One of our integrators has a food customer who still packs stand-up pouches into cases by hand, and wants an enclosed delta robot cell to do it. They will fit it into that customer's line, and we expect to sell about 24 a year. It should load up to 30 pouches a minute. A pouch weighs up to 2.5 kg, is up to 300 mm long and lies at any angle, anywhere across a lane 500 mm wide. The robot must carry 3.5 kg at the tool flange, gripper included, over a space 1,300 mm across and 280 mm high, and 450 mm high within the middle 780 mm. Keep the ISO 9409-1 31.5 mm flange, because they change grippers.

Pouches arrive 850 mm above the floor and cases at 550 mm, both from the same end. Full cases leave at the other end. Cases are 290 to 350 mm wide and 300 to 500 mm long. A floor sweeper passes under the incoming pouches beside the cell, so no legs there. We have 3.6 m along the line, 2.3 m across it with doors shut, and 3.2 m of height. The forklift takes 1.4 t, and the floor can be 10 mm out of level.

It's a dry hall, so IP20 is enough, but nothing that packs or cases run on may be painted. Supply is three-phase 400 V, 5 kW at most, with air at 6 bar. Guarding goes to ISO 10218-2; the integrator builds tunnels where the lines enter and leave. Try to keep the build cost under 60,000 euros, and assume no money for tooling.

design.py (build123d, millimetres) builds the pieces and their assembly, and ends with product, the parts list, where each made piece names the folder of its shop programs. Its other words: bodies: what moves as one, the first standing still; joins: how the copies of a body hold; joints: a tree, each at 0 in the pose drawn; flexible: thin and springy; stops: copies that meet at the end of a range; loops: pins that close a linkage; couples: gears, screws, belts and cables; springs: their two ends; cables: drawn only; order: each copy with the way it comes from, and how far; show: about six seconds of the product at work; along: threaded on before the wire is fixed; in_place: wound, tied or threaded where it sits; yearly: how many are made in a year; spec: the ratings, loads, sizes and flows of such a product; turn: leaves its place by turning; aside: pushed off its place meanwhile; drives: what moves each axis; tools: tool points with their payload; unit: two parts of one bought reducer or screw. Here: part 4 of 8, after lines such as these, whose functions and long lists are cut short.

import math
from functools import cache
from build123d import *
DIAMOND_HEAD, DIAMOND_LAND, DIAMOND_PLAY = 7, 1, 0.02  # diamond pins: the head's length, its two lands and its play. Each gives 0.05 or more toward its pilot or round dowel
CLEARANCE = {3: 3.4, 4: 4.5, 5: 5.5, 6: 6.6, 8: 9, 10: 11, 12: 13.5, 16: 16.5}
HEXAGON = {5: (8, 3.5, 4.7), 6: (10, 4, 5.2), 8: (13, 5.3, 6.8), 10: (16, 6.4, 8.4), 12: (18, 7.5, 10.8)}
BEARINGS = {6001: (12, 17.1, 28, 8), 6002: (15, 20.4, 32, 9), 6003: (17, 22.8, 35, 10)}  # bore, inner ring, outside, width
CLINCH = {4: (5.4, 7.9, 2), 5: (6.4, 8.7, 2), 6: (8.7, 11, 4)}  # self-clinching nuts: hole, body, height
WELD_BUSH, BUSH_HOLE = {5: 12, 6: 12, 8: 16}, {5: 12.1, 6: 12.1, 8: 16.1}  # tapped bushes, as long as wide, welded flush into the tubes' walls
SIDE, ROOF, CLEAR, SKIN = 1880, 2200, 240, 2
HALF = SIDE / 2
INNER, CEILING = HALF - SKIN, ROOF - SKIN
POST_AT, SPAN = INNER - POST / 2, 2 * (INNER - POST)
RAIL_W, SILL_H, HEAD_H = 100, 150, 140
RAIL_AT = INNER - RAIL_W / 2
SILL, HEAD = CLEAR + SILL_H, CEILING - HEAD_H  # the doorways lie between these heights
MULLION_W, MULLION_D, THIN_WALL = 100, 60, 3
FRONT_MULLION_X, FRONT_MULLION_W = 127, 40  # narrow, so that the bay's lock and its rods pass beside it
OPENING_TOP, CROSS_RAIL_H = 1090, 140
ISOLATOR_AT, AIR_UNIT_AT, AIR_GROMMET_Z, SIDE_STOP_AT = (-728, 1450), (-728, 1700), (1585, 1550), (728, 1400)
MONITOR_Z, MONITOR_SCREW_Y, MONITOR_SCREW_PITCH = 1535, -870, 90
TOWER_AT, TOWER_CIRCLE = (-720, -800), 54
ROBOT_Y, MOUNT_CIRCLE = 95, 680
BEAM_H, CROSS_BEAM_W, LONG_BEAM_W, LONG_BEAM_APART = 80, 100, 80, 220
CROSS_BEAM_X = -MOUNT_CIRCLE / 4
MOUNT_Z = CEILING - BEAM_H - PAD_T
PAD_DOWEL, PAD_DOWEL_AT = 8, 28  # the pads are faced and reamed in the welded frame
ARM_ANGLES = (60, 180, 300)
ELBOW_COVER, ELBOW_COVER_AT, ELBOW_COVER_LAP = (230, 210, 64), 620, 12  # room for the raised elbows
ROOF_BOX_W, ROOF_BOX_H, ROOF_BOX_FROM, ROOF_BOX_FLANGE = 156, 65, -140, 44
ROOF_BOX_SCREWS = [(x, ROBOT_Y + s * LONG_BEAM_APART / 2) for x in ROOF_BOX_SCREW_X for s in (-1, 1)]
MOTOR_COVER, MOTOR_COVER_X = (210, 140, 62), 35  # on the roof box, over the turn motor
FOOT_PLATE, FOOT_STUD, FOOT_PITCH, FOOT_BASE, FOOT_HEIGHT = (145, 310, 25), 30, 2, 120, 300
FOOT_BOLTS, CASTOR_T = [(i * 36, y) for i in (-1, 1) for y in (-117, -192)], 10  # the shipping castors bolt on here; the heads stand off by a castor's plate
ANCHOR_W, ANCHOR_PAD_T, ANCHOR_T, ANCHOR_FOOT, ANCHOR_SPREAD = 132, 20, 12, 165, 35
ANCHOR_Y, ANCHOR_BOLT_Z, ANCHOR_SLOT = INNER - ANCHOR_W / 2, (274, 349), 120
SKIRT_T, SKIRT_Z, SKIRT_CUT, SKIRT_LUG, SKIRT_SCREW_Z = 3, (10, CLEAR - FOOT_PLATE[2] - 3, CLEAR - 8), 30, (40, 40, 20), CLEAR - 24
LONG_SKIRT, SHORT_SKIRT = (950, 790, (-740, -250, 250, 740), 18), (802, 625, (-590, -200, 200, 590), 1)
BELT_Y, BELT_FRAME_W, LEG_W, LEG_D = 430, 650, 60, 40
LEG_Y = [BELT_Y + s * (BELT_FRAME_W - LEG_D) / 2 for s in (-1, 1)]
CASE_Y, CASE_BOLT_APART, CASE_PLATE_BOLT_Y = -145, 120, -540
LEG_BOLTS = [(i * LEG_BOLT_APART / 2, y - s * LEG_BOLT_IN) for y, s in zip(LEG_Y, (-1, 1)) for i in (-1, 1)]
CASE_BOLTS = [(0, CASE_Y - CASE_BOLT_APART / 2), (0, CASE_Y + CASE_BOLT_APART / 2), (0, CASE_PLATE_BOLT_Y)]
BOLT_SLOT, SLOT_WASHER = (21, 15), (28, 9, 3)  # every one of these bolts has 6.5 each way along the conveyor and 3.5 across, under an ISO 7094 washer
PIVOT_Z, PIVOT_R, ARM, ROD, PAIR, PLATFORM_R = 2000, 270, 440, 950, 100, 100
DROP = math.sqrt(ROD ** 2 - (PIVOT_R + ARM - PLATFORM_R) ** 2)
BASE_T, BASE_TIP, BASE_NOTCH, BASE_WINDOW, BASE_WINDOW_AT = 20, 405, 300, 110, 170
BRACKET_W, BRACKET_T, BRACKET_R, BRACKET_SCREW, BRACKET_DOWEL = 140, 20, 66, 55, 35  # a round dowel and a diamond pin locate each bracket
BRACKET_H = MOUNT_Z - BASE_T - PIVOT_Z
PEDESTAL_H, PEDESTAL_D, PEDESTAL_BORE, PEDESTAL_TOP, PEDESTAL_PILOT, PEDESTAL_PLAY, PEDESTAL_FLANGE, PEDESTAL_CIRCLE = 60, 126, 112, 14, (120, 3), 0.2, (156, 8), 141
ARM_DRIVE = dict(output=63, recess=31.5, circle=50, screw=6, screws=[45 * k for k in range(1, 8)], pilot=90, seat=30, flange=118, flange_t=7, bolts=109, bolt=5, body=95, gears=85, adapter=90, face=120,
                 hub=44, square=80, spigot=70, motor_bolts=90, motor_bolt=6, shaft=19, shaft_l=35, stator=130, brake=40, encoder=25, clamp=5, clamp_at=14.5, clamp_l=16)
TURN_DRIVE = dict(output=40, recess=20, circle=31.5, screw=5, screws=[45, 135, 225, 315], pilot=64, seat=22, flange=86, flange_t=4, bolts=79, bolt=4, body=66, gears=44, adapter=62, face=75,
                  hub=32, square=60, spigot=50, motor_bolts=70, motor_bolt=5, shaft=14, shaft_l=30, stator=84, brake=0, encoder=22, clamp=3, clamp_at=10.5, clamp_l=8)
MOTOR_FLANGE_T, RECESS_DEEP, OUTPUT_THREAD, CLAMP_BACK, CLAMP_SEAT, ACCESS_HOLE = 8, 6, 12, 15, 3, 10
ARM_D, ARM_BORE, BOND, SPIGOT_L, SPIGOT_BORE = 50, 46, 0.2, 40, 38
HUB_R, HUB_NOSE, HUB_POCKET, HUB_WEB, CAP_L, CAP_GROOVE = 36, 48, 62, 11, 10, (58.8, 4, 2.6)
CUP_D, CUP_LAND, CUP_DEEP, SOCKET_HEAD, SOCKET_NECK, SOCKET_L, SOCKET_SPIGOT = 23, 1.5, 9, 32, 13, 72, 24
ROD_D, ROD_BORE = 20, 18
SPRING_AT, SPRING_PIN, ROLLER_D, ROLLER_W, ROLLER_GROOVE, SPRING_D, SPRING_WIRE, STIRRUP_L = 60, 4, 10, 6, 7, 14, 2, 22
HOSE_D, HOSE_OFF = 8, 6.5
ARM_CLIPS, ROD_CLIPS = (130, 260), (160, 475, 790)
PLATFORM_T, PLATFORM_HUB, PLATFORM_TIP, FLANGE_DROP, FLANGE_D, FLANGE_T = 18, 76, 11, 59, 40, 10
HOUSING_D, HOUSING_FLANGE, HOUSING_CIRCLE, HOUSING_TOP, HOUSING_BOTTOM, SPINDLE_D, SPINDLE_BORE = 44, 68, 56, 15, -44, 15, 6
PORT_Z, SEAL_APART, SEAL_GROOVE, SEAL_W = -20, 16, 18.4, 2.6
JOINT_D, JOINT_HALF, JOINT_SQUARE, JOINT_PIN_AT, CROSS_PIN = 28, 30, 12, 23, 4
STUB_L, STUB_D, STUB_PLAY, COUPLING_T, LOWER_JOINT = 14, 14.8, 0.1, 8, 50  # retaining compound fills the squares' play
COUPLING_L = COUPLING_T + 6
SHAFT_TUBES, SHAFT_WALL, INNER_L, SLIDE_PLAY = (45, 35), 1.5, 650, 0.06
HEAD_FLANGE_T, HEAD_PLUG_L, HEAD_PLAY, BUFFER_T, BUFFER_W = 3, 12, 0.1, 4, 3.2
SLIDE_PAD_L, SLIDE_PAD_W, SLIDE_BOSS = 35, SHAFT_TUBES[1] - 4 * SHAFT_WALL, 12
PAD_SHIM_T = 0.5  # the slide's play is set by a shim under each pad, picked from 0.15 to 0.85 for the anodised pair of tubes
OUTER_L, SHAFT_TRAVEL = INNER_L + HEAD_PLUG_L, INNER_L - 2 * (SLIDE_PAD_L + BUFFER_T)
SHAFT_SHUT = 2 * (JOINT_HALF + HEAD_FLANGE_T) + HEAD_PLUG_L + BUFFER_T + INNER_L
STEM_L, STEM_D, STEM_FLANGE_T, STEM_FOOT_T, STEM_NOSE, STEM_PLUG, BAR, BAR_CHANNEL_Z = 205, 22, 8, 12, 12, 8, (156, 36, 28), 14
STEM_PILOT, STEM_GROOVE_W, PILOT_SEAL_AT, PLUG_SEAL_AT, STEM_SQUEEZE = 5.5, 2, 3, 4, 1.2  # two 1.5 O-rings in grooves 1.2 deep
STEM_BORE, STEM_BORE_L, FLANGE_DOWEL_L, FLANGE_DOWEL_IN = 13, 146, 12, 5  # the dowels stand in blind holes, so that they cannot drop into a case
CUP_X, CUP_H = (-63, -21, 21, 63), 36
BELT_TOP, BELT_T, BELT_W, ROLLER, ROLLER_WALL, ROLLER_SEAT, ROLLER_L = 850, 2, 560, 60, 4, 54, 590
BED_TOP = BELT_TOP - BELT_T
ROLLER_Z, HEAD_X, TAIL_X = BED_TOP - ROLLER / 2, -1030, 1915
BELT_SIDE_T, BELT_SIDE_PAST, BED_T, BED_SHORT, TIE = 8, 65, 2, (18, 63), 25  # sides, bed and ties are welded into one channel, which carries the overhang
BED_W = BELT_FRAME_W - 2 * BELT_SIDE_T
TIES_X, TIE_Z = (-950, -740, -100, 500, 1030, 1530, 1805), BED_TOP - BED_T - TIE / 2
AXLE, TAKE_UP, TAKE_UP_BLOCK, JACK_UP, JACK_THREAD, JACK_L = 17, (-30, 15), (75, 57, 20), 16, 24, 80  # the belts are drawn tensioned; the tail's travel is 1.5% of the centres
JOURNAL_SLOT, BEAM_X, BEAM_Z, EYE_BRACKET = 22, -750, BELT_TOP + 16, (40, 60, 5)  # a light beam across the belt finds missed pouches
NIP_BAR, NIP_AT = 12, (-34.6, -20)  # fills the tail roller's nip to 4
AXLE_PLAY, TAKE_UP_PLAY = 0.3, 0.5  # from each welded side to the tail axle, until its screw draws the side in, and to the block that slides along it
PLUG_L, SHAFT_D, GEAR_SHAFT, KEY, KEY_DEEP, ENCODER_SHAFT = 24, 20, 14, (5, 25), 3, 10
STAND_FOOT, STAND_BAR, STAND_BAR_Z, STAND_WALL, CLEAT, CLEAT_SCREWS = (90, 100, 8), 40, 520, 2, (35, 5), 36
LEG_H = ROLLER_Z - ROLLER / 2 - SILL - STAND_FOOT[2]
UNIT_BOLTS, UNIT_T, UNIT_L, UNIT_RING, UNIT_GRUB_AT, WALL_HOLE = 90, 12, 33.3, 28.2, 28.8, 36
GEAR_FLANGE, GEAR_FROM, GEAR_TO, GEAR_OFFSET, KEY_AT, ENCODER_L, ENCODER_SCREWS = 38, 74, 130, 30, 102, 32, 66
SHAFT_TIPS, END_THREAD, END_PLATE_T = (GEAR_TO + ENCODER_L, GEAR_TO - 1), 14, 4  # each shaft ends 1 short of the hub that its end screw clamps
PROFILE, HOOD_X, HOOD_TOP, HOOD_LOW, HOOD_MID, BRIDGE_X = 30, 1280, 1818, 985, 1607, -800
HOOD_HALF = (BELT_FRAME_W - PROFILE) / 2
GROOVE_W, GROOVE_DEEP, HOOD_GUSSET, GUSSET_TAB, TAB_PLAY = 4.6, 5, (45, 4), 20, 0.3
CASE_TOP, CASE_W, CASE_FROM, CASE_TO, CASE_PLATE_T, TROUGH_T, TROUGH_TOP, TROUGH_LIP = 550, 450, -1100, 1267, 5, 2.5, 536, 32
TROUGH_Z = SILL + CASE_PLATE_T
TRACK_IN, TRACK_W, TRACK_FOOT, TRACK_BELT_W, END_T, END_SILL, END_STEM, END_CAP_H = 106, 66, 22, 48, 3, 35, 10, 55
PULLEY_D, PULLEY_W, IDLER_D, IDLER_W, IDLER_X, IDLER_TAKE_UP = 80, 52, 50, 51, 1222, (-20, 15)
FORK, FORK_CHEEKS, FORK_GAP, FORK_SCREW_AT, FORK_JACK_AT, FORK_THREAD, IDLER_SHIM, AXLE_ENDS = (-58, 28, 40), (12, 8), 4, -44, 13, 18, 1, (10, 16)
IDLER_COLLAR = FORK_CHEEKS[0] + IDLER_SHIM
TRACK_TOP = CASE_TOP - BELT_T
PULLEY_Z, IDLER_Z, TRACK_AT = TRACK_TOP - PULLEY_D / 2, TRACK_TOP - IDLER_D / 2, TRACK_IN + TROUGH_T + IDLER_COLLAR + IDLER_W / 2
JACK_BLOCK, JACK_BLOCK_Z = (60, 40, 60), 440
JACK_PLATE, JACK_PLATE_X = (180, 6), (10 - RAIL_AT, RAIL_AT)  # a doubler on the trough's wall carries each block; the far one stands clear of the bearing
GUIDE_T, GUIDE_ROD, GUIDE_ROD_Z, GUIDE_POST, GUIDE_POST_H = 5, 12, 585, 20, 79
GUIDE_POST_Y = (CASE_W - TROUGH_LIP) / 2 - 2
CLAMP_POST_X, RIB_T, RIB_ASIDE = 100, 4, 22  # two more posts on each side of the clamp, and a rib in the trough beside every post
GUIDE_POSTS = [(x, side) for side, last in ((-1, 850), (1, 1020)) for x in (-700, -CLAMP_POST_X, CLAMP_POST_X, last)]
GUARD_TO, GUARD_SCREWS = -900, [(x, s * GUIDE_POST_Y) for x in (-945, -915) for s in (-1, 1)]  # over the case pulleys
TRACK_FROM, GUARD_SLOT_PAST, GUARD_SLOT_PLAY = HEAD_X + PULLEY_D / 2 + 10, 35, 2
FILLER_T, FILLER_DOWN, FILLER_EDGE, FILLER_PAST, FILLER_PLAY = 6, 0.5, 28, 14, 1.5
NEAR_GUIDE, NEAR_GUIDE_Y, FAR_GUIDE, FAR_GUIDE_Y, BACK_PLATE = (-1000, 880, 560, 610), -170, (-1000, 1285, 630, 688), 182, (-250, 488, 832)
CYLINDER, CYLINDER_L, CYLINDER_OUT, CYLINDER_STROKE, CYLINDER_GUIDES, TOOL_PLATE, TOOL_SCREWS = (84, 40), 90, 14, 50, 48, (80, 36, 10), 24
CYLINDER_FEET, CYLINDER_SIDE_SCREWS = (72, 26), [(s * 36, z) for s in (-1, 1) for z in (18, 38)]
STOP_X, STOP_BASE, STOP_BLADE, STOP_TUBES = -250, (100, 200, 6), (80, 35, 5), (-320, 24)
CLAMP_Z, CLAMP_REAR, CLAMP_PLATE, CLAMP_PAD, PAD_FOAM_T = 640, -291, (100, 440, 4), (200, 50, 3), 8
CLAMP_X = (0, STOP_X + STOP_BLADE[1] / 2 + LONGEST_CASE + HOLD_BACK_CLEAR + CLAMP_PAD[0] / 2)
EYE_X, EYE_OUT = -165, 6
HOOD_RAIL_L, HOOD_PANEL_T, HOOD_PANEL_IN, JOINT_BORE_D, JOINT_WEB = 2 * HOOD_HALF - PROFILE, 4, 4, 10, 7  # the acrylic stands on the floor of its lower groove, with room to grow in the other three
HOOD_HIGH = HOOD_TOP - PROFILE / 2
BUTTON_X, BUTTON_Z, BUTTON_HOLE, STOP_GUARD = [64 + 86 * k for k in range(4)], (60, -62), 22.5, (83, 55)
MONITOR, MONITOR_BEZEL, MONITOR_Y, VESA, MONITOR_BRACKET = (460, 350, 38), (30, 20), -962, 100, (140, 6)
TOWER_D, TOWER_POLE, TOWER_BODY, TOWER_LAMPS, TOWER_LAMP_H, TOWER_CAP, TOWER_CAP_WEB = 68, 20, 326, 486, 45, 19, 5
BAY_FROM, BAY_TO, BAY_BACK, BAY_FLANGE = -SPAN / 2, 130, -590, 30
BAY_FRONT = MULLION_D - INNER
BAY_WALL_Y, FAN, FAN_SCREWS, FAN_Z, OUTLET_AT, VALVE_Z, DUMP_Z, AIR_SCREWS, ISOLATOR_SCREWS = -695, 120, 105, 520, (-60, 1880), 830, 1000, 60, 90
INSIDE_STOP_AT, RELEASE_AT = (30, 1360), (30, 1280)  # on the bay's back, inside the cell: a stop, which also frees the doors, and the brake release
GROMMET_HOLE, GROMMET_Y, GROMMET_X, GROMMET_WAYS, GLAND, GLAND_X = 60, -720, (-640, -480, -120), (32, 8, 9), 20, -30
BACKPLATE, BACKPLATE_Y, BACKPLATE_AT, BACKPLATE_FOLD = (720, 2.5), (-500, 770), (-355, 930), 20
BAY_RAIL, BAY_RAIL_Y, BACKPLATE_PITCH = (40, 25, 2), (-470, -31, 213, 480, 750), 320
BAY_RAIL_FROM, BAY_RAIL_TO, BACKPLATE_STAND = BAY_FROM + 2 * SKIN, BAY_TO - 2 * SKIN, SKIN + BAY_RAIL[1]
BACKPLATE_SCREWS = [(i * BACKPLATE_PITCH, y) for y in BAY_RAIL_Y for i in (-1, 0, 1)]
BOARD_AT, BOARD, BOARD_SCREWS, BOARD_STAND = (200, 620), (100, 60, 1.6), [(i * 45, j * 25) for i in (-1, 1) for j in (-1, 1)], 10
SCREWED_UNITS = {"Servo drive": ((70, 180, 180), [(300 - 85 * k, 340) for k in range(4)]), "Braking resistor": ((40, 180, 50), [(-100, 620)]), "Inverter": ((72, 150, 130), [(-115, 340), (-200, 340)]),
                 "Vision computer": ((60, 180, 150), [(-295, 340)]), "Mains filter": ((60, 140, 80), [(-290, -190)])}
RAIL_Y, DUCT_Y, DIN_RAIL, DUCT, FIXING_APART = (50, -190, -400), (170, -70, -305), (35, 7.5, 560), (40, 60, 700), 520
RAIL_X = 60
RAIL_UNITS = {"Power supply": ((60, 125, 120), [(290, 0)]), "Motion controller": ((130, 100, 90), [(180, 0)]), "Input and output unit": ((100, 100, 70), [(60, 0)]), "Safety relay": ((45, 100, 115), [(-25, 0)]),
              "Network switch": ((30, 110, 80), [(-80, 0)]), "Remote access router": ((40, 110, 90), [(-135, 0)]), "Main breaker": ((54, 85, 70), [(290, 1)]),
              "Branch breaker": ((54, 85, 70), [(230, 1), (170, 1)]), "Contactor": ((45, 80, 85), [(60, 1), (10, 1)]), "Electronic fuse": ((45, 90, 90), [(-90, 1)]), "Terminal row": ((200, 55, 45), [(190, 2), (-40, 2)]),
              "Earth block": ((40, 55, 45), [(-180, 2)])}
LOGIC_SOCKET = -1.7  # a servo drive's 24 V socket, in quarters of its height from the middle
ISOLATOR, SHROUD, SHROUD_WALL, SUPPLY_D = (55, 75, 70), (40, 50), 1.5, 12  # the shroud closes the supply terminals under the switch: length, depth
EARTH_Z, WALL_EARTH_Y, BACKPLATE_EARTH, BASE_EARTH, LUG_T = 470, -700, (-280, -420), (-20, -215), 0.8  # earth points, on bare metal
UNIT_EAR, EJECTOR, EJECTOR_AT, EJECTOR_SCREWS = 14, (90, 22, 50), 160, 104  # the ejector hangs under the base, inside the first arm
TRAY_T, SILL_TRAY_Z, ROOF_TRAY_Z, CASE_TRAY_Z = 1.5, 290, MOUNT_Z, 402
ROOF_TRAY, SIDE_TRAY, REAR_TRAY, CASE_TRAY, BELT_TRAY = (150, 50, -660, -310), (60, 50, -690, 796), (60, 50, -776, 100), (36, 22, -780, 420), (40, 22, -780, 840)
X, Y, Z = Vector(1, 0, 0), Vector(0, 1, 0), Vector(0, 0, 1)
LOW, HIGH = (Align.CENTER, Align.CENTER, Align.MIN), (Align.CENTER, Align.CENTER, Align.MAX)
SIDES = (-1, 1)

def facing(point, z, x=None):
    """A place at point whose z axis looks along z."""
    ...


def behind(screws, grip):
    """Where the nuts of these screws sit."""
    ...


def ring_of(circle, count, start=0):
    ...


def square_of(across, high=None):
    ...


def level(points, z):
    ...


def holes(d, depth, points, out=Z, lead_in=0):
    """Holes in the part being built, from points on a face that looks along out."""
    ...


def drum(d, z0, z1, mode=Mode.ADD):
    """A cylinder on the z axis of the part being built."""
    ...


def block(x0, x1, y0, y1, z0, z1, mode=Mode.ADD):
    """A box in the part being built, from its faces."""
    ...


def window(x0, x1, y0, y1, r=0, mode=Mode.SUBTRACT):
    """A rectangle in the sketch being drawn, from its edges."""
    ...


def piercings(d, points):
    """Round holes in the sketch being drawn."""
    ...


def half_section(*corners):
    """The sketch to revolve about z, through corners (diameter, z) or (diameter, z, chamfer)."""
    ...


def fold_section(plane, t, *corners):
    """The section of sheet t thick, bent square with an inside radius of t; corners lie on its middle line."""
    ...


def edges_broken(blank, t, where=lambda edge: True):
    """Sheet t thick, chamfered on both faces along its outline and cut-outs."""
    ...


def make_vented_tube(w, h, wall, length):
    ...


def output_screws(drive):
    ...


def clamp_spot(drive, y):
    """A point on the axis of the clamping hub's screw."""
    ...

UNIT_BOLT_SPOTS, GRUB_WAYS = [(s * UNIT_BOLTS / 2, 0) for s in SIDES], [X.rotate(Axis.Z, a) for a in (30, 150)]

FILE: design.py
@cache
def make_monitor_bracket():
    """x and y as in the cell, from the infeed face."""
    high, t = MONITOR_BRACKET
    with BuildPart() as bracket:
        extrude(fold_section(Plane.XY, t, (t / 2, MONITOR_SCREW_Y + 30), (t / 2, MONITOR_Y + t / 2), (MONITOR[0] / 2 + high / 2, MONITOR_Y + t / 2)), high / 2, both=True)
        holes(CLEARANCE[8], t, [(t, MONITOR_SCREW_Y, s * MONITOR_SCREW_PITCH / 2) for s in SIDES], X)
        holes(CLEARANCE[4], t, [(MONITOR[0] / 2 + x, MONITOR_Y + t, z) for x, z in square_of(VESA)], Y)
    return bracket.part


@cache
def make_tower_body():
    with BuildPart() as tower:
        revolve(half_section((12, 3), (22, 3), (22, 0), (TOWER_D, 0), (TOWER_D, 6), (32, 6), (TOWER_POLE, 30), (TOWER_POLE, TOWER_BODY), (TOWER_D, TOWER_BODY, 3), (TOWER_D, TOWER_LAMPS), (4, TOWER_LAMPS), (4, TOWER_LAMPS - 14), (0, TOWER_LAMPS - 14), (0, 40), (12, 40)), Axis.Z)
        holes(CLEARANCE[4], 6, level(ring_of(TOWER_CIRCLE, 3), 6))
    return tower.part


@cache
def make_tower_tier(high, edge):
    with BuildPart() as tier:
        revolve(half_section((CLEARANCE[4], 0), (TOWER_D, 0, 0.6), (TOWER_D, high, edge), (CLEARANCE[4], high)), Axis.Z)
    return tier.part


@cache
def make_tower_cap():
    with BuildPart() as cap:
        add(make_tower_tier(TOWER_CAP, 4))
        holes(8, TOWER_CAP - TOWER_CAP_WEB, [(0, 0, TOWER_CAP)])
    return cap.part

# ---- Electrical bay and air ----


@cache
def make_bay_wall(left):
    """As in the cell. The left one carries the fan, the valves and the isolator's switch."""
    face, s = (BAY_FROM, 1) if left else (BAY_TO, -1)
    section = fold_section(Plane.XY.offset(SILL), SKIN, (face + s * SKIN / 2, BAY_FRONT), (face + s * SKIN / 2, BAY_BACK - SKIN / 2), (face + s * BAY_FLANGE, BAY_BACK - SKIN / 2))
    on_wall = lambda points, z: [(face, BAY_WALL_Y + y, z + up) for y, up in points]
    with BuildPart() as wall:
        extrude(section, HEAD - SILL, dir=Z)
        if left:
            holes(FAN - 6, SKIN, on_wall([(0, 0)], FAN_Z), -X)
            holes(CLINCH[4][0], SKIN, on_wall(square_of(FAN_SCREWS), FAN_Z), -X)
            holes(CLINCH[5][0], SKIN, [p for z in (VALVE_Z, DUMP_Z) for p in on_wall(ring_of(AIR_SCREWS, 2), z)], -X)
            holes(10, SKIN, [(face, *ISOLATOR_AT)], -X)
            holes(CLINCH[4][0], SKIN, [(face, ISOLATOR_AT[0] + k * ISOLATOR_SCREWS / 2, ISOLATOR_AT[1]) for k in SIDES], -X)
        else:
            holes(5, SKIN, [(face, WALL_EARTH_Y, EARTH_Z)], X)
    return wall.part


def make_left_bay_wall():
    return make_bay_wall(True)


def make_right_bay_wall():
    return make_bay_wall(False)


@cache
def make_bay_deck():
    with BuildPart() as deck:
        with BuildSketch():
            window(BAY_FROM + SKIN, BAY_TO - SKIN, BAY_FRONT, BAY_BACK - 2 * SKIN, mode=Mode.ADD)
            window(BAY_FROM + BAY_FLANGE + 1, BAY_TO - BAY_FLANGE - 1, BAY_FRONT, BAY_BACK, mode=Mode.ADD)
            piercings(GROMMET_HOLE, [(x, GROMMET_Y) for x in GROMMET_X])
            piercings(GLAND + 0.2, [(GLAND_X, GROMMET_Y)])
        extrude(amount=SKIN)
    return deck.part


@cache
def make_bay_back_blank():
    with BuildPart() as back:
        with BuildSketch():
            window(BAY_FROM + 2, BAY_TO - 2, SILL, HEAD, mode=Mode.ADD)
            piercings(BUTTON_HOLE, [INSIDE_STOP_AT, RELEASE_AT])
            with Locations(OUTLET_AT):
                Circle((FAN - 6) / 2, mode=Mode.SUBTRACT)
                piercings(CLINCH[4][0], square_of(FAN_SCREWS))
        extrude(amount=SKIN)
    return back.part


@cache
def make_bay_back():
    return edges_broken(make_bay_back_blank(), SKIN)

@cache
def make_cable_gland():
    """z = 0 on the deck; its thread points to -z."""
    with BuildPart() as gland:
        revolve(half_section((0, -8), (GLAND, -8, 0.7), (GLAND, 0), (24, 0), (24, 27, 4), (0, 27)), Axis.Z)
        for z0, z1 in ((0, 6.5), (7.5, 17)):
            with BuildSketch(Plane.XY.offset(z0)):
                RegularPolygon(12.5, 6, major_radius=False)
            extrude(amount=z1 - z0)
        drum(13, -8, 27, Mode.SUBTRACT)
    return gland.part


@cache
def make_gland_locknut():
    with BuildPart() as nut:
        with BuildSketch():
            RegularPolygon(13, 6, major_radius=False)
            Circle(GLAND / 2, mode=Mode.SUBTRACT)
        extrude(amount=6)
    return nut.part


@cache
def make_bay_rail():
    with BuildPart() as rail:
        add(make_vented_tube(*BAY_RAIL, BAY_RAIL_TO - BAY_RAIL_FROM))
        holes(BUSH_HOLE[8], BAY_RAIL[2], [(0, BAY_RAIL[1] / 2, BACKPLATE_AT[0] + x - BAY_RAIL_FROM) for x, _ in BACKPLATE_SCREWS[:3]], Y)
    return rail.part

UNIT_SCREWS = [(x, y + s * (size[1] + UNIT_EAR) / 2) for size, spots in SCREWED_UNITS.values() for x, y in spots for s in SIDES]
RAIL_SCREWS = [(RAIL_X + s * (DIN_RAIL[2] / 2 - 10), y) for y in RAIL_Y for s in SIDES]
DUCT_SCREWS = [(s * FIXING_APART / 2, y) for y in DUCT_Y for s in SIDES]


@cache
def make_backplate():
    (w, t), (low, high) = BACKPLATE, BACKPLATE_Y
    edge = (w - t) / 2
    with BuildPart() as plate:
        extrude(fold_section(Plane.XZ.offset(-low), t, (-edge, BACKPLATE_FOLD), (-edge, t / 2), (edge, t / 2), (edge, BACKPLATE_FOLD)), high - low, dir=Y)
        holes(CLEARANCE[8], t, level(BACKPLATE_SCREWS, t))
        holes(CLINCH[5][0], t, level(UNIT_SCREWS + RAIL_SCREWS + DUCT_SCREWS, t))
        holes(5, t, level([BACKPLATE_EARTH], t))
        holes(3, t, [(BOARD_AT[0] + x, BOARD_AT[1] + y, t) for x, y in BOARD_SCREWS])
    return plate.part


@cache
def make_earth_lug():
    with BuildPart() as lug:
        drum(9.5, 0, LUG_T)
        block(0, 8, -2, 2, 0, LUG_T)
        block(7, 17, -2.25, 2.25, 0, 4)  # crimped barrel
        drum(5.3, 0, LUG_T, Mode.SUBTRACT)
    return lug.part


@cache
def make_screwed_unit(name):
    w, h, deep = SCREWED_UNITS[name][0]
    with BuildPart() as unit:
        Box(w, h + 2 * UNIT_EAR, 3, align=LOW)
        Box(w, h, deep, align=LOW)
        holes(CLEARANCE[5], 3, [(0, s * (h + UNIT_EAR) / 2, 3) for s in SIDES])
        with Locations(*[(0, k * h / 4, deep) for k in (-1, 0, 1)]):  # keyed sockets
            Box(w / 3, h / 6, 8, align=HIGH, mode=Mode.SUBTRACT)
        if name == "Servo drive":
            with Locations((0, LOGIC_SOCKET * h / 4, deep)):
                Box(w / 3, h / 18, 8, align=HIGH, mode=Mode.SUBTRACT)
    return unit.part


@cache
def make_mounting_rail():
    """EN 60715 top-hat rail, 35 x 7.5, along x."""
    wide, high, length = DIN_RAIL
    with BuildPart() as rail:
        block(-length / 2, length / 2, -13.5, 13.5, 0, high)
        block(-length / 2, length / 2, -wide / 2, wide / 2, high - 1, high)
        block(-length / 2, length / 2, -12.5, 12.5, 1, high, Mode.SUBTRACT)
        holes(CLEARANCE[5], 1, [(x - RAIL_X, 0, 1) for x, _ in RAIL_SCREWS[:2]])
    return rail.part


@cache
def make_rail_unit(name):
    """Its two catches snap behind the rail's flanges."""
    w, h, deep = RAIL_UNITS[name][0]
    wide, high, _ = DIN_RAIL
    with BuildPart() as unit:
        block(-w / 2, w / 2, -h / 2, h / 2, high, high + 0.7 * deep)
        block(-w / 2, w / 2, -h / 4, h / 4, high, high + deep)
        for s in SIDES:
            with BuildSketch(Plane.YZ):
                Polygon(*[(s * y, z) for y, z in ((wide / 2, high), (wide / 2, high - 1), (wide / 2 - 0.6, high - 1), (wide / 2, 3), (wide / 2 + 1.5, 3), (wide / 2 + 1.5, high))[::s]], align=None)
            extrude(amount=w / 2 - 2, both=True)
            holes(5, 6, [(k * w / 3, s * 3 * h / 8, high + 0.7 * deep) for k in (-1, 0, 1)])  # terminals
    return unit.part


@cache
def make_wire_duct():
    wide, high, length = DUCT
    with BuildPart() as duct:
        Box(length, wide, high, align=LOW)
        block(-length / 2, length / 2, 2 - wide / 2, wide / 2 - 2, 2, high, Mode.SUBTRACT)
        holes(CLEARANCE[5], 2, [(x, 0, 2) for x, _ in DUCT_SCREWS[:2]])
    return duct.part


@cache
def make_bay_vent(fan):
    """A filter grille, with or without a fan behind it."""
    with BuildPart() as vent:
        with BuildSketch():
            RectangleRounded(FAN + 4, FAN + 4, 5)
            with GridLocations(1, 10, 1, 9):
                SlotOverall(66, 5, mode=Mode.SUBTRACT)
            piercings(CLEARANCE[4], square_of(FAN_SCREWS))
        extrude(amount=10)
        if fan:
            drum(FAN - 8, -38, 0)
            drum(FAN - 14, -38, 0, Mode.SUBTRACT)
            drum(44, -36, 0)
    return vent.part


@cache
def make_isolator_handle():
    with BuildPart() as handle:
        drum(22, -16, 0)
        with BuildSketch():
            RectangleRounded(66, 66, 6)
        extrude(amount=5)
        drum(54, 5, 20)
        block(-7, 7, -30, 30, 20, 38)
        block(-3.1, 3.1, -3.1, 3.1, -16, 0, Mode.SUBTRACT)
    return handle.part


@cache
def make_isolator_switch():
    """z = 0 on the bay's wall; its square shaft reaches through to the handle outside."""
    with BuildPart() as switch:
        Box(*ISOLATOR, align=LOW)
        Box(ISOLATOR_SCREWS + 14, 30, 4, align=LOW)
        holes(CLEARANCE[4], 4, level(ring_of(ISOLATOR_SCREWS, 2), 4))
        Box(6, 6, HALF + BAY_FROM, align=HIGH)
    return switch.part


@cache
def make_isolator_shroud():
    """In the switch's own directions. The supply cable's sheath ends inside it, so that no live core lies open with the switch off."""
    (w, high, front), (length, deep), t = ISOLATOR, SHROUD, SHROUD_WALL
    with BuildPart() as shroud:
        block(-w / 2, w / 2, -high / 2 - length, -high / 2, front - deep, front)
        block(t - w / 2, w / 2 - t, t - high / 2 - length, -high / 2, front - deep + t, front - t, Mode.SUBTRACT)
        holes(SUPPLY_D + 1, t, [(0, -high / 2 - length, front - deep / 2)], -Y)
    return shroud.part


@cache
def make_air_unit(kind):
    """On a back plate with two holes: the lockable valve with its filter-regulator, the dump valve, or the island's three solenoid valves."""
    with BuildPart() as unit:
        Box(AIR_SCREWS + 16, 40, 3, align=LOW)
        holes(CLEARANCE[5], 3, level(ring_of(AIR_SCREWS, 2), 3))
        block(-22, 22, -30, 30, 3, 48)
        if kind == "island":
            with Locations(*[(k * 15, 0, 48) for k in (-1, 0, 1)]):
                Box(13, 84, 26, align=LOW)
        elif kind == "dump":
            with Locations(*[(s * 11, 0, 48) for s in SIDES]):  # a coil for each channel
                Box(20, 36, 28, align=LOW)
            with Locations((0, -50, 26)):  # silencer
                Cylinder(10, 40, rotation=(90, 0, 0))
        else:
            with Locations((0, 0, 26)):
                Cylinder(17, 150, rotation=(90, 0, 0))
            drum(40, 48, 62)  # gauge
    return unit.part


@cache
def make_ejector():
    with BuildPart() as ejector:
        Box(EJECTOR_SCREWS + 12, EJECTOR[1], 3, align=LOW)
        Box(*EJECTOR, align=LOW)
        holes(CLEARANCE[4], 3, level(ring_of(EJECTOR_SCREWS, 2), 3))
        for s in SIDES:
            holes(HOSE_D, 14, [(s * EJECTOR[0] / 2, 0, 32)], s * X)
    return ejector.part


# Where each copy stands
places = {}
FRONT, REAR = facing((0, -INNER, 0), -Y, X), facing((0, INNER, 0), Y, -X)
INFEED, OUTFEED = facing((INNER, 0, 0), X, Y), facing((-INNER, 0, 0), -X, -Y)
CORNERS = [(1, -1), (1, 1), (-1, 1), (-1, -1)]
ANCHORS = [Location((i * (INNER + ANCHOR_PAD_T), j * ANCHOR_Y, 0), 90 - 90 * i) for i, j in CORNERS]
ANCHOR_FACES = [a * facing((0, 0, 0), X, Y) for a in ANCHORS]
FOOT_Z = CLEAR - FOOT_PLATE[2]
places["Front post"] = [Location((POST_AT, -POST_AT, CLEAR))]
places["Rear post"] = [facing((POST_AT, POST_AT, CEILING), -Z, X), Location((-POST_AT, POST_AT, CLEAR), 180)]
places["Bay post"] = [Location((-POST_AT, -POST_AT, CLEAR))]
places["Sill"] = [facing((-SPAN / 2, s * RAIL_AT, SILL - SILL_H / 2), X, Y) for s in SIDES]
places["Side sill"] = [facing((s * RAIL_AT, -SPAN / 2, SILL - SILL_H / 2), Y, -X) for s in SIDES]
places["Head rail"] = [Rot(0, 0, a) * facing((-SPAN / 2, -RAIL_AT, HEAD + HEAD_H / 2), X, Y) for a in (0, 90, 180, 270)]
places["Cross rail"] = [facing((s * (INNER - MULLION_D / 2), -SPAN / 2, OPENING_TOP + CROSS_RAIL_H / 2), Y, -X) for s in SIDES]
places["Front mullion"] = [Location((FRONT_MULLION_X, MULLION_D / 2 - INNER, SILL), 180)]
places["Rear mullion"] = [Location((0, INNER - MULLION_D / 2, SILL))]
places["Cross beam"] = [facing((CROSS_BEAM_X, RAIL_W - INNER, CEILING - BEAM_H / 2), Y, -X)]
places["Long beam"] = [facing((CROSS_BEAM_X + CROSS_BEAM_W / 2, ROBOT_Y + s * LONG_BEAM_APART / 2, CEILING - BEAM_H / 2), X, Y) for s in SIDES]
MOUNTS = [Location((x, ROBOT_Y + y, MOUNT_Z)) for x, y in ring_of(MOUNT_CIRCLE, 3)]
places["Bridge pad"], places["Robot pad"] = MOUNTS[:1], [MOUNTS[1] * Rot(0, 0, 180), MOUNTS[2]]
places["Mount dowel"] = [p * Pos(0, PAD_DOWEL_AT, -18) for p in places["Robot pad"]]
places["Foot plate"] = [Location((i * POST_AT, j * POST_AT, FOOT_Z), 90 - 90 * j) for i, j in CORNERS]
places["Castor bolt"] = [p * facing((x, y, -CASTOR_T), -Z) for p in places["Foot plate"] for x, y in FOOT_BOLTS]
places["Levelling foot"] = [Location((i * POST_AT, j * POST_AT, 0)) for i, j in CORNERS]
SKIRTS = [(wall * Pos(0, 0, -kind[3]), kind[2]) for wall, kind in ((FRONT, LONG_SKIRT), (REAR, LONG_SKIRT), (OUTFEED, SHORT_SKIRT), (INFEED, SHORT_SKIRT))]
places["Long skirt"], places["Short skirt"] = [p for p, _ in SKIRTS[:2]], [p for p, _ in SKIRTS[2:]]
places["Skirt lug"] = [p * Pos(x, 0, 0) for p, screws in SKIRTS for x in screws]
places["Skirt screw"] = [lug * Pos(0, SKIRT_SCREW_Z, SKIRT_T) for lug in places["Skirt lug"]]
places["Anchor pad"] = [a * Pos(0, 0, -ANCHOR_PAD_T) for a in ANCHOR_FACES]
places["Anchor upright"], places["Anchor foot"] = ANCHOR_FACES, ANCHORS
places["Anchor gusset"] = [a * facing((ANCHOR_T, ANCHOR_T / 2, ANCHOR_T), -Y, X) for a in ANCHORS]
places["Anchor washer"] = [a * Pos(s * ANCHOR_SPREAD, z, ANCHOR_T) for a in ANCHOR_FACES for s in SIDES for z in ANCHOR_BOLT_Z]
places["Anchor bolt"] = [w * Pos(0, 0, 2.5) for w in places["Anchor washer"]]
places["Front skin"], places["Rear skin"], places["Infeed skin"], places["Outfeed skin"] = [FRONT], [REAR], [INFEED], [OUTFEED]
places["Roof skin"] = [Location((0, 0, CEILING))]
places["Elbow cover"] = [Location((0, ROBOT_Y, ROOF + ELBOW_COVER[2]), a) * Pos(ELBOW_COVER_AT, 0, 0) for a in ARM_ANGLES]
places["Roof box"] = [Location((0, ROBOT_Y, ROOF))]
places["Motor cover"] = [Location((MOTOR_COVER_X, ROBOT_Y, ROOF + ROOF_BOX_H + MOTOR_COVER[2]))]
places["Roof box end"] = [facing((x, ROBOT_Y, ROOF), X, Y) for x in (ROOF_BOX_FROM, INNER)]
places["Roof box screw"] = [Location((x, y, ROOF + SKIN)) for x, y in ROOF_BOX_SCREWS]
BASE = Location((0, ROBOT_Y, MOUNT_Z - BASE_T))
PIVOTS = [Location((0, ROBOT_Y, PIVOT_Z), a) * Pos(PIVOT_R, 0, 0) for a in ARM_ANGLES]  # x along the arm, y along its axis
DRIVES = [p * facing((0, ARM_D / 2, 0), Y, X) for p in PIVOTS]
TURN = Location((0, ROBOT_Y, MOUNT_Z + PEDESTAL_H - TURN_DRIVE["seat"]), 90)
PLATFORM = Location((0, ROBOT_Y, PIVOT_Z - DROP), ARM_ANGLES[0])
ROD_WAY = Vector(PLATFORM_R - PIVOT_R - ARM, 0, -DROP) / ROD
RODS = [p * facing((ARM, s * PAIR / 2, 0), ROD_WAY, s * Y) for p in PIVOTS for s in SIDES]  # from the elbow's ball; x looks away from the other rod
SOCKETS = [end for r in RODS for end in (r, r * facing((0, 0, ROD), -Z, X))]
UPPER = Location((0, ROBOT_Y, TURN.position.Z - COUPLING_L - JOINT_HALF), 90)  # centres of the universal joints
LOWER = Location((0, ROBOT_Y, PLATFORM.position.Z + LOWER_JOINT), 90)
SHAFT_ENDS = [UPPER * facing((0, 0, 0), -Z, Y), LOWER * facing((0, 0, 0), Z, -Y)]
SPINDLE = Location(PLATFORM.position, 90)
STEM = SPINDLE * Pos(0, 0, -FLANGE_DROP)
GRIPPER = STEM * Pos(0, 0, -STEM_L - BAR[2])
places["Robot base"] = [BASE]
places["Mount washer"] = behind(MOUNTS, BASE_T)
places["Mount bolt"] = [w * Pos(0, 0, 3) for w in places["Mount washer"]]
places["Reducer bracket"] = [d * Pos(0, 0, ARM_DRIVE["seat"] - BRACKET_T) for d in DRIVES]
places["Bracket screw"] = [b * facing((s * BRACKET_SCREW, -BRACKET_H - BASE_T, BRACKET_T / 2), -Y) for b in places["Reducer bracket"] for s in SIDES]
places["Bracket dowel"] = [b * facing((-BRACKET_DOWEL, 10 - BRACKET_H, BRACKET_T / 2), -Y) for b in places["Reducer bracket"]]
places["Bracket diamond pin"] = [b * facing((BRACKET_DOWEL, -BRACKET_H - DIAMOND_HEAD, BRACKET_T / 2), Y, X) for b in places["Reducer bracket"]]
for kind, drive, seats in (("Arm", ARM_DRIVE, DRIVES), ("Turn", TURN_DRIVE, [TURN])):
    places[f"{kind} reducer housing"] = places[f"{kind} reducer output"] = places[f"{kind} reducer input"] = seats
    places[f"{kind} motor stator"] = places[f"{kind} motor rotor"] = motors = [d * Pos(0, 0, drive["face"]) for d in seats]
    places[f"{kind} motor encoder"] = [m * Pos(0, 0, drive["stator"] + drive["brake"]) for m in motors]
    places[f"{kind} reducer screw"] = [d * Pos(x, y, drive["seat"] + drive["flange_t"]) for d in seats for x, y in ring_of(drive["bolts"], 8, 22.5)]
    places[f"{kind} clamp screw"] = [d * facing(clamp_spot(drive, CLAMP_SEAT), Y) for d in seats]
    places[f"{kind} access plug"] = [d * facing(clamp_spot(drive, drive["adapter"] / 2), Y) for d in seats]
    places[f"{kind} motor screw"] = [m * Pos(x, y, MOTOR_FLANGE_T) for m in motors for x, y in ring_of(drive["motor_bolts"], 4, 45)]
places["Arm motor brake"] = [m * Pos(0, 0, ARM_DRIVE["stator"]) for m in places["Arm motor stator"]]
places["Turn pedestal"] = [BASE * Pos(0, 0, BASE_T)]
places["Pedestal screw"] = [places["Turn pedestal"][0] * Pos(x, y, PEDESTAL_FLANGE[1]) for x, y in ring_of(PEDESTAL_CIRCLE, 4, 45)]
places["Arm hub"] = DRIVES
places["Hub screw"] = [d * facing((x, y, -HUB_WEB), -Z) for d in DRIVES for x, y in output_screws(ARM_DRIVE)]
places["Hub dowel"] = [d * facing((ARM_DRIVE["circle"] / 2, 0, DIAMOND_HEAD), -Z, X) for d in DRIVES]
places["Hub cap"] = [d * facing((0, 0, -ARM_D), -Z) for d in DRIVES]
places["Cap seal"] = [c * Pos(0, 0, -CAP_GROOVE[1] - CAP_GROOVE[2] / 2) for c in places["Hub cap"]]
places["Arm tube"] = [p * facing((HUB_NOSE, 0, 0), X) for p in PIVOTS]
places["Elbow"] = [p * facing((ARM, 0, 0), X, Y) for p in PIVOTS]
places["Elbow ball"] = [r * facing((0, 0, 0), X) for r in RODS]
places["Platform ball"] = [r * facing((0, 0, ROD), X) for r in RODS]
places["Rod tube"] = [r * Pos(0, 0, SOCKET_L) for r in RODS]
places["Socket"] = SOCKETS
places["Bearing cup"] = [s * facing((0, 0, 0), X) for s in SOCKETS]
places["Spring pin"] = [s * facing((0, -ROD_D / 2 - ROLLER_W, SPRING_AT), Y) for s in SOCKETS]
places["Spring roller"] = [s * facing((0, k * ROD_D / 2, SPRING_AT), k * Y) for s in SOCKETS for k in SIDES]
SPRING_SPOTS = [(i, along) for i in range(3) for along in (SPRING_AT, ROD - SPRING_AT)]
places["Rod spring"] = [RODS[2 * i] * facing((0, 0, along), -X, Z) for i, along in SPRING_SPOTS]
places["Arm hose clip"] = [PIVOTS[0] * facing((x, 0, 0), X, Z) for x in ARM_CLIPS]
places["Rod hose clip"] = [RODS[1] * Pos(0, 0, z) for z in ROD_CLIPS]
places["Platform"] = places["Spindle housing"] = [PLATFORM]
places["Housing screw"] = [PLATFORM * Pos(x, y, HOUSING_TOP) for x, y in ring_of(HOUSING_CIRCLE, 3)]
places["Spindle bearing inner ring"] = places["Spindle bearing outer ring"] = [PLATFORM * facing((0, 0, HOUSING_BOTTOM + BEARINGS[6002][3]), -Z), PLATFORM * Pos(0, 0, HOUSING_TOP - BEARINGS[6002][3])]
places["Spindle seal"] = [PLATFORM * Pos(0, 0, PORT_Z + s * SEAL_APART / 2) for s in SIDES]
places["Vacuum fitting"] = [PLATFORM * Rot(0, 0, 60) * facing((HOUSING_D / 2, 0, PORT_Z), X)]
places["Spindle"], places["Spindle circlip"] = [SPINDLE], [SPINDLE * Pos(0, 0, HOUSING_TOP)]
places["Shaft coupling"] = [TURN]
places["Coupling screw"] = [TURN * facing((x, y, -COUPLING_T), -Z) for x, y in output_screws(TURN_DRIVE)]
places["Flange dowel"] = [f * facing((TURN_DRIVE["circle"] / 2, 0, FLANGE_DOWEL_L - FLANGE_DOWEL_IN), -Z, X) for f in (TURN, STEM, STEM * facing((0, 0, -STEM_L), -Z, X))]
places["Joint yoke"] = [UPPER, *SHAFT_ENDS, LOWER * facing((0, 0, 0), -Z, X)]
places["Joint cross"] = [UPPER, LOWER]
places["Joint pin"] = [y * facing((-JOINT_D / 2, 0, JOINT_PIN_AT), X) for y in places["Joint yoke"]]
SHAFT_OUT = UPPER.position.Z - LOWER.position.Z - SHAFT_SHUT  # as drawn
SHAFT_STROKE = [-SHAFT_OUT, SHAFT_TRAVEL - SHAFT_OUT]
places["Upper head"], places["Lower head"] = ([end * Pos(0, 0, JOINT_HALF)] for end in SHAFT_ENDS)
OUTER, INNER_TUBE = (end * Pos(0, 0, JOINT_HALF + HEAD_FLANGE_T) for end in SHAFT_ENDS)
places["Outer tube"], places["Inner tube"] = [OUTER], [INNER_TUBE]
places["Upper head pin"], places["Lower head pin"] = ([tube * facing((-side / 2, 0, HEAD_PLUG_L / 2), X)] for tube, side in zip((OUTER, INNER_TUBE), SHAFT_TUBES))
pads = lambda tube, across, z, look: [tube * facing(out * across / 2 + Z * z, out * look, Z) for out in (X, Y, -X, -Y)]  # inside a tube's mouth (-1), or outside its top (1)
places["Pad shim"] = pads(OUTER, SHAFT_TUBES[0] - 2 * SHAFT_WALL, OUTER_L - SLIDE_PAD_L / 2, -1) + pads(INNER_TUBE, SHAFT_TUBES[1], INNER_L - SLIDE_PAD_L / 2, 1)
places["Wide pad"] = [shim * Pos(0, 0, PAD_SHIM_T) for shim in places["Pad shim"]]
places["Large buffer"] = [OUTER * Pos(0, 0, HEAD_PLUG_L), INNER_TUBE * Pos(0, 0, INNER_L - SLIDE_PAD_L - BUFFER_T)]
places["Gripper stem"], places["Pilot seal"], places["Stem seal"] = [STEM], [STEM * Pos(0, 0, PILOT_SEAL_AT)], [STEM * Pos(0, 0, -STEM_L - PLUG_SEAL_AT)]
places["Stem screw"] = [STEM * facing((x, y, -STEM_FLANGE_T), -Z) for x, y in output_screws(TURN_DRIVE)]
places["Gripper bar"] = [GRIPPER]
places["Bar plug"] = [GRIPPER * facing((s * BAR[0] / 2, 0, BAR_CHANNEL_Z), s * X) for s in SIDES]
places["Bar screw"] = [GRIPPER * facing((x, y, 0), -Z) for x, y in output_screws(TURN_DRIVE)]
places["Cup fitting"] = places["Suction cup"] = [GRIPPER * Pos(x, 0, 0) for x in CUP_X]
BELT_MID, CASE_MID = Location((0, BELT_Y, 0)), Location((0, CASE_Y, 0))
# The walls that carry the drive shafts, seen from outside: the driven side first
WALLS = [facing((HEAD_X, BELT_Y + s * BELT_FRAME_W / 2, ROLLER_Z), s * Y, X) for s in (1, -1)] + [facing((HEAD_X, CASE_Y + s * CASE_W / 2, PULLEY_Z), s * Y, X) for s in (-1, 1)]
WALL_T, DRIVEN = (BELT_SIDE_T, BELT_SIDE_T, TROUGH_T, TROUGH_T), WALLS[::2]
places["Bearing unit housing"] = places["Bearing unit ring"] = WALLS
places["Gearmotor case"] = places["Gearmotor hub"] = places["Drive key"] = DRIVEN
places["Grub screw"] = [w * facing(out * (SHAFT_D / 2 + 5) + Z * UNIT_GRUB_AT, out) for w in WALLS for out in GRUB_WAYS]
places["Shaft end plate"] = [w * Pos(0, 0, tip + 1) for w, tip in zip(DRIVEN, SHAFT_TIPS)]
places["Shaft end screw"] = [w * Pos(0, 0, END_PLATE_T) for w in places["Shaft end plate"]]
places["Gear spacer"] = [w * Pos(x, y, UNIT_T) for w in DRIVEN for x, y in UNIT_BOLT_SPOTS]
places["Gear bolt"], places["Bearing bolt"] = ([w * facing((x, y, -t), -Z, Y) for w, t in zip(WALLS[k::2], WALL_T[k::2]) for x, y in UNIT_BOLT_SPOTS] for k in (0, 1))
places["Bearing nut"] = [w * Pos(x, y, z) * Rot(0, 0, 90) for w, z in zip(WALLS, (GEAR_FLANGE + 8, UNIT_T) * 2) for x, y in UNIT_BOLT_SPOTS]
places["Belt encoder case"] = places["Belt encoder hub"] = [WALLS[0] * Pos(0, 0, GEAR_TO)]
places["Encoder screw"] = [WALLS[0] * Pos(x, y, GEAR_TO + 3) for x, y in ring_of(ENCODER_SCREWS, 2)]
places["Drive journal"], places["Plain journal"], places["Case shaft"] = WALLS[:1], WALLS[1:2], WALLS[2:3]
places["Belt side"] = [facing((0, BELT_Y + s * (BELT_FRAME_W - BELT_SIDE_T) / 2, ROLLER_Z), -Y, X) for s in SIDES]
places["Belt bed"] = [BELT_MID * Pos(0, 0, BED_TOP - BED_T)]
places["Bed tie"] = [facing((x, BELT_Y, TIE_Z), Y, X) for x in TIES_X]
places["Eye bracket"] = [facing((BEAM_X, BELT_Y + s * BELT_FRAME_W / 2, BEAM_Z), s * Y, -s * X) for s in SIDES]
places["Beam eye"] = [b * facing((0, 0, -EYE_OUT), -Z) for b in places["Eye bracket"]]
places["Belt tray"] = [Location((0, BELT_Y + BELT_FRAME_W / 2, ROLLER_Z - ROLLER / 2))]
places["Hood gusset"] = [facing((HOOD_X + i * (HOOD_HALF - PROFILE / 2 + GROOVE_DEEP), BELT_Y + j * HOOD_HALF, BED_TOP), i * Y, -i * X) for i in SIDES for j in SIDES]
places["Roller tube"] = [facing((x, BELT_Y - ROLLER_L / 2, ROLLER_Z), Y) for x in (HEAD_X, TAIL_X)]
TAIL = facing((TAIL_X, BELT_Y, ROLLER_Z), -Y, X)
places["Tail plug"] = places["Axle spacer"] = [facing((TAIL_X, BELT_Y + s * ROLLER_L / 2, ROLLER_Z), s * Y) for s in SIDES]
places["Tail bearing inner ring"] = places["Tail bearing outer ring"] = [p * Pos(0, 0, -BEARINGS[6003][3]) for p in places["Tail plug"]]
places["Tail axle"] = [TAIL]
places["Take-up block"] = [TAIL * Pos(0, 0, -s * ((BED_W - TAKE_UP_BLOCK[2]) / 2 - TAKE_UP_PLAY)) for s in SIDES]
places["Take-up screw"] = [b * facing((TIES_X[-1] + TIE / 2 + JACK_L - TAIL_X, JACK_UP, 0), X) for b in places["Take-up block"]]
places["Nip bar"] = [TAIL * Pos(*NIP_AT, 0)]
places["Axle screw"] = [facing((TAIL_X, BELT_Y + s * BELT_FRAME_W / 2, ROLLER_Z), s * Y) for s in SIDES]
places["Infeed belt"] = [facing((0, BELT_Y, BED_TOP), -Y, X)]
LEGS = [Location((i * RAIL_AT, y, SILL), turn) for i in SIDES for y, turn in zip(LEG_Y, (0, 180))]
places["Stand foot"], places["Stand leg"] = LEGS, [leg * Pos(0, 0, STAND_FOOT[2]) * Rot(0, 0, 180) for leg in LEGS]
places["Stand bar"] = [facing((i * RAIL_AT, LEG_Y[0] + LEG_D / 2, STAND_BAR_Z), Y, -X) for i in SIDES]
places["Stand cleat"] = [leg * Pos(0, BELT_SIDE_T - LEG_D / 2, STAND_FOOT[2] + LEG_H) for leg in LEGS]
places["Cleat screw"] = [c * facing((s * CLEAT_SCREWS / 2, -BELT_SIDE_T, 20), -Y) for c in places["Stand cleat"] for s in SIDES]
places["Stand washer"] = [Location((i * RAIL_AT + x, y, SILL + STAND_FOOT[2])) for i in SIDES for x, y in LEG_BOLTS]
places["Trough"] = places["Near track"] = places["Far track"] = [CASE_MID]
places["Trough rib"] = [CASE_MID * facing((x + math.copysign(RIB_ASIDE, x), 0, 0), s * X, s * Y) for x, s in GUIDE_POSTS]
places["Pulley guard"], places["Guard screw"] = [CASE_MID], [CASE_MID * Pos(x, y, TROUGH_TOP + END_T) for x, y in GUARD_SCREWS]
places["Guard nut"] = behind(places["Guard screw"], END_T + TROUGH_T)
places["Nip filler"] = [CASE_MID * Pos(HEAD_X, s * TRACK_AT, TRACK_TOP - FILLER_DOWN - FILLER_T) for s in SIDES]
places["Trough bulkhead"] = [facing((TRACK_FROM, CASE_Y, 0), X, Y)]
places["Trough end"] = [facing((CASE_TO, CASE_Y, 0), X, Y)]
places["Case plate"] = [Location((s * RAIL_AT, 0, SILL)) for s in SIDES]
places["Case washer"] = [p * Pos(x, y, CASE_PLATE_T + TROUGH_T * (y != CASE_PLATE_BOLT_Y)) for p in places["Case plate"] for x, y in CASE_BOLTS]
places["Stand bolt"], places["Case bolt"] = ([w * Pos(0, 0, SLOT_WASHER[2]) for w in places[name]] for name in ("Stand washer", "Case washer"))
places["Jack plate"] = [facing((x, CASE_Y - CASE_W / 2, 0), -Y, X) for x in JACK_PLATE_X]
places["Jack block"] = [Location((s * RAIL_AT, CASE_Y - (CASE_W + JACK_BLOCK[1]) / 2 - JACK_PLATE[1], JACK_BLOCK_Z)) for s in SIDES]
places["Jack bolt"] = [b * facing((0, 0, TROUGH_Z + HEXAGON[12][1] - JACK_BLOCK_Z), -Z) for b in places["Jack block"]]
places["Jack nut"] = [b * facing((0, 0, 0), -Z) for b in places["Jack block"]]
places["Case pulley"] = [facing((HEAD_X, CASE_Y + s * TRACK_AT, PULLEY_Z), Y, Z) for s in SIDES]

places["Pulley set screw"] = [p * facing((SHAFT_D / 2 + 20, 0, 0), X) for p in places["Case pulley"]]
IDLERS = [facing((IDLER_X, CASE_Y + s * (TRACK_AT - IDLER_W / 2), IDLER_Z), s * Y, X) for s in SIDES]
places["Case idler"] = places["Idler axle"] = places["Idler fork"] = IDLERS
places["Idler bearing inner ring"] = places["Idler bearing outer ring"] = [end for i in IDLERS for end in (i * facing((0, 0, BEARINGS[6001][3]), -Z), i * Pos(0, 0, IDLER_W - BEARINGS[6001][3]))]
places["Idler shim"] = [i * Pos(0, 0, -IDLER_SHIM) for i in IDLERS]
places["Idler spacer"] = [i * Pos(0, 0, BEARINGS[6001][3]) for i in IDLERS]
places["Idler screw"] = [i * facing((x, 0, -IDLER_COLLAR - TROUGH_T), -Z) for i in IDLERS for x in (0, FORK_SCREW_AT)]
places["Idler jack screw"] = [facing((CASE_TO + END_T, CASE_Y + s * (TRACK_IN + TROUGH_T + FORK_CHEEKS[0] / 2), IDLER_Z - FORK_JACK_AT), X) for s in SIDES]
places["Case belt"] = [facing((0, CASE_Y + s * TRACK_AT, TRACK_TOP), -Y, X) for s in SIDES]
places["Guide post"] = [CASE_MID * Pos(x, s * GUIDE_POST_Y, TROUGH_TOP) for x, s in GUIDE_POSTS]
places["Guide post screw"] = [p * facing((0, 0, -TROUGH_T), -Z) for p in places["Guide post"]]
places["Star knob"] = [p * Pos(0, 0, GUIDE_ROD_Z + GUIDE_ROD / 2 - TROUGH_TOP) for p in places["Guide post"]]
places["Near guide"] = [facing((0, CASE_Y + NEAR_GUIDE_Y, 0), -Y, X)]
places["Far guide"] = [facing((0, CASE_Y + FAR_GUIDE_Y + GUIDE_T, 0), -Y, X)]
places["Guide rod"] = [facing((x, CASE_Y + (FAR_GUIDE_Y if s > 0 else NEAR_GUIDE_Y) + s * GUIDE_T, GUIDE_ROD_Z), s * Y) for x, s in GUIDE_POSTS]
CLAMP_Y = CASE_Y - CASE_W / 2
places["Clamp plate"], places["Case tray"] = [CASE_MID * Pos(x, 0, 0) for x in CLAMP_X], [Location((0, CLAMP_Y - CASE_TRAY[0], CASE_TRAY_Z))]
places["Stop base"] = [CASE_MID * Pos(STOP_X, 0, TROUGH_Z + TROUGH_T)]
CYLINDERS = [places["Stop base"][0] * Location((0, 0, STOP_BASE[2]), -90), *[facing((x, CASE_Y + CLAMP_REAR, CLAMP_Z), Y, X) for x in CLAMP_X]]
TOOL_FACES = [c * Pos(0, 0, CYLINDER_L + CYLINDER_OUT) for c in CYLINDERS]
places["Cylinder body"] = places["Cylinder rod"] = CYLINDERS
places["Stop screw"] = [CYLINDERS[0] * facing((x, y, -STOP_BASE[2] - TROUGH_T), -Z) for x, y in square_of(*CYLINDER_FEET)]
places["Cylinder screw"] = [c * facing((x, CYLINDER[1] / 2 + CLAMP_PLATE[2], z), Y) for c in CYLINDERS[1:] for x, z in CYLINDER_SIDE_SCREWS]
places["Stop blade"], places["Clamp pad"] = [TOOL_FACES[0] * Location((0, STOP_BLADE[1] / 2, 0), 180)], TOOL_FACES[1:]
places["Pad foam"] = [p * Pos(0, 0, CLAMP_PAD[2]) for p in places["Clamp pad"]]
places["Pusher screw"] = [face * Pos(x, y, t) for face, t in zip(TOOL_FACES, (STOP_BLADE[2], CLAMP_PAD[2], CLAMP_PAD[2])) for x, y in ring_of(TOOL_SCREWS, 2)]
places["Photo-eye"] = [facing((EYE_X, CASE_Y + NEAR_GUIDE_Y, GUIDE_ROD_Z), Y)]
places["Eye locknut"] = behind(places["Photo-eye"], GUIDE_T) + behind(places["Beam eye"], EYE_OUT + EYE_BRACKET[2])
HOOD = Location((HOOD_X, BELT_Y, 0))
HOOD_SIDES = [HOOD * Rot(0, 0, a) * Pos(0, -HOOD_HALF, 0) for a in (0, 180, 90, 270)]  # near, far, outer end, inner end; +y looks inward
along_side = lambda side, z, down=False: side * facing((0, 0, z), -X if down else X, Y)
places["Left hood post"] = [s * Pos(-HOOD_HALF, 0, 0) for s in HOOD_SIDES[:2]]
places["Right hood post"] = [s * Location((HOOD_HALF, 0, 0), 90) for s in HOOD_SIDES[:2]]
places["Hood rail"] = [along_side(s, HOOD_HIGH, True) for s in HOOD_SIDES] + [along_side(s, HOOD_LOW) for s in HOOD_SIDES[2:]]
places["Light rail"], places["Hood mid rail"] = ([along_side(s, z) for s in HOOD_SIDES[:2]] for z in (HOOD_LOW, HOOD_MID))
places["Camera rail"], places["Bridge rail"] = [facing((HOOD_X, BELT_Y, HOOD_MID), Y, -X)], [facing((BRIDGE_X, BELT_Y, HOOD_LOW), Y, -X)]
places["Bridge post"] = [Location((BRIDGE_X, BELT_Y + s * HOOD_HALF, 0), -90 * s) for s in SIDES]
rail_screws = lambda *rails: [r * facing((0, 0, s * (HOOD_RAIL_L / 2 + JOINT_WEB)), s * Z) for r in rails for s in SIDES]
places["Side rail screw"] = rail_screws(*[places[name][i] for i in range(2) for name in ("Hood rail", "Hood mid rail", "Light rail")])
places["End rail screw"] = rail_screws(*places["Hood rail"][2:], *places["Camera rail"])
places["Bridge screw"] = rail_screws(*places["Bridge rail"])
for name, sides, low, high in (("side", HOOD_SIDES[:2], HOOD_LOW, HOOD_MID), ("upper", HOOD_SIDES[:2], HOOD_MID, HOOD_HIGH), ("end", HOOD_SIDES[2:], HOOD_LOW, HOOD_HIGH)):
    places[f"Hood {name} panel"] = [s * facing((0, 0, (low + high) / 2 - (GROOVE_DEEP - HOOD_PANEL_IN)), -Y, X) for s in sides]
places["Hood top panel"] = [HOOD * Pos(0, 0, HOOD_TOP)]
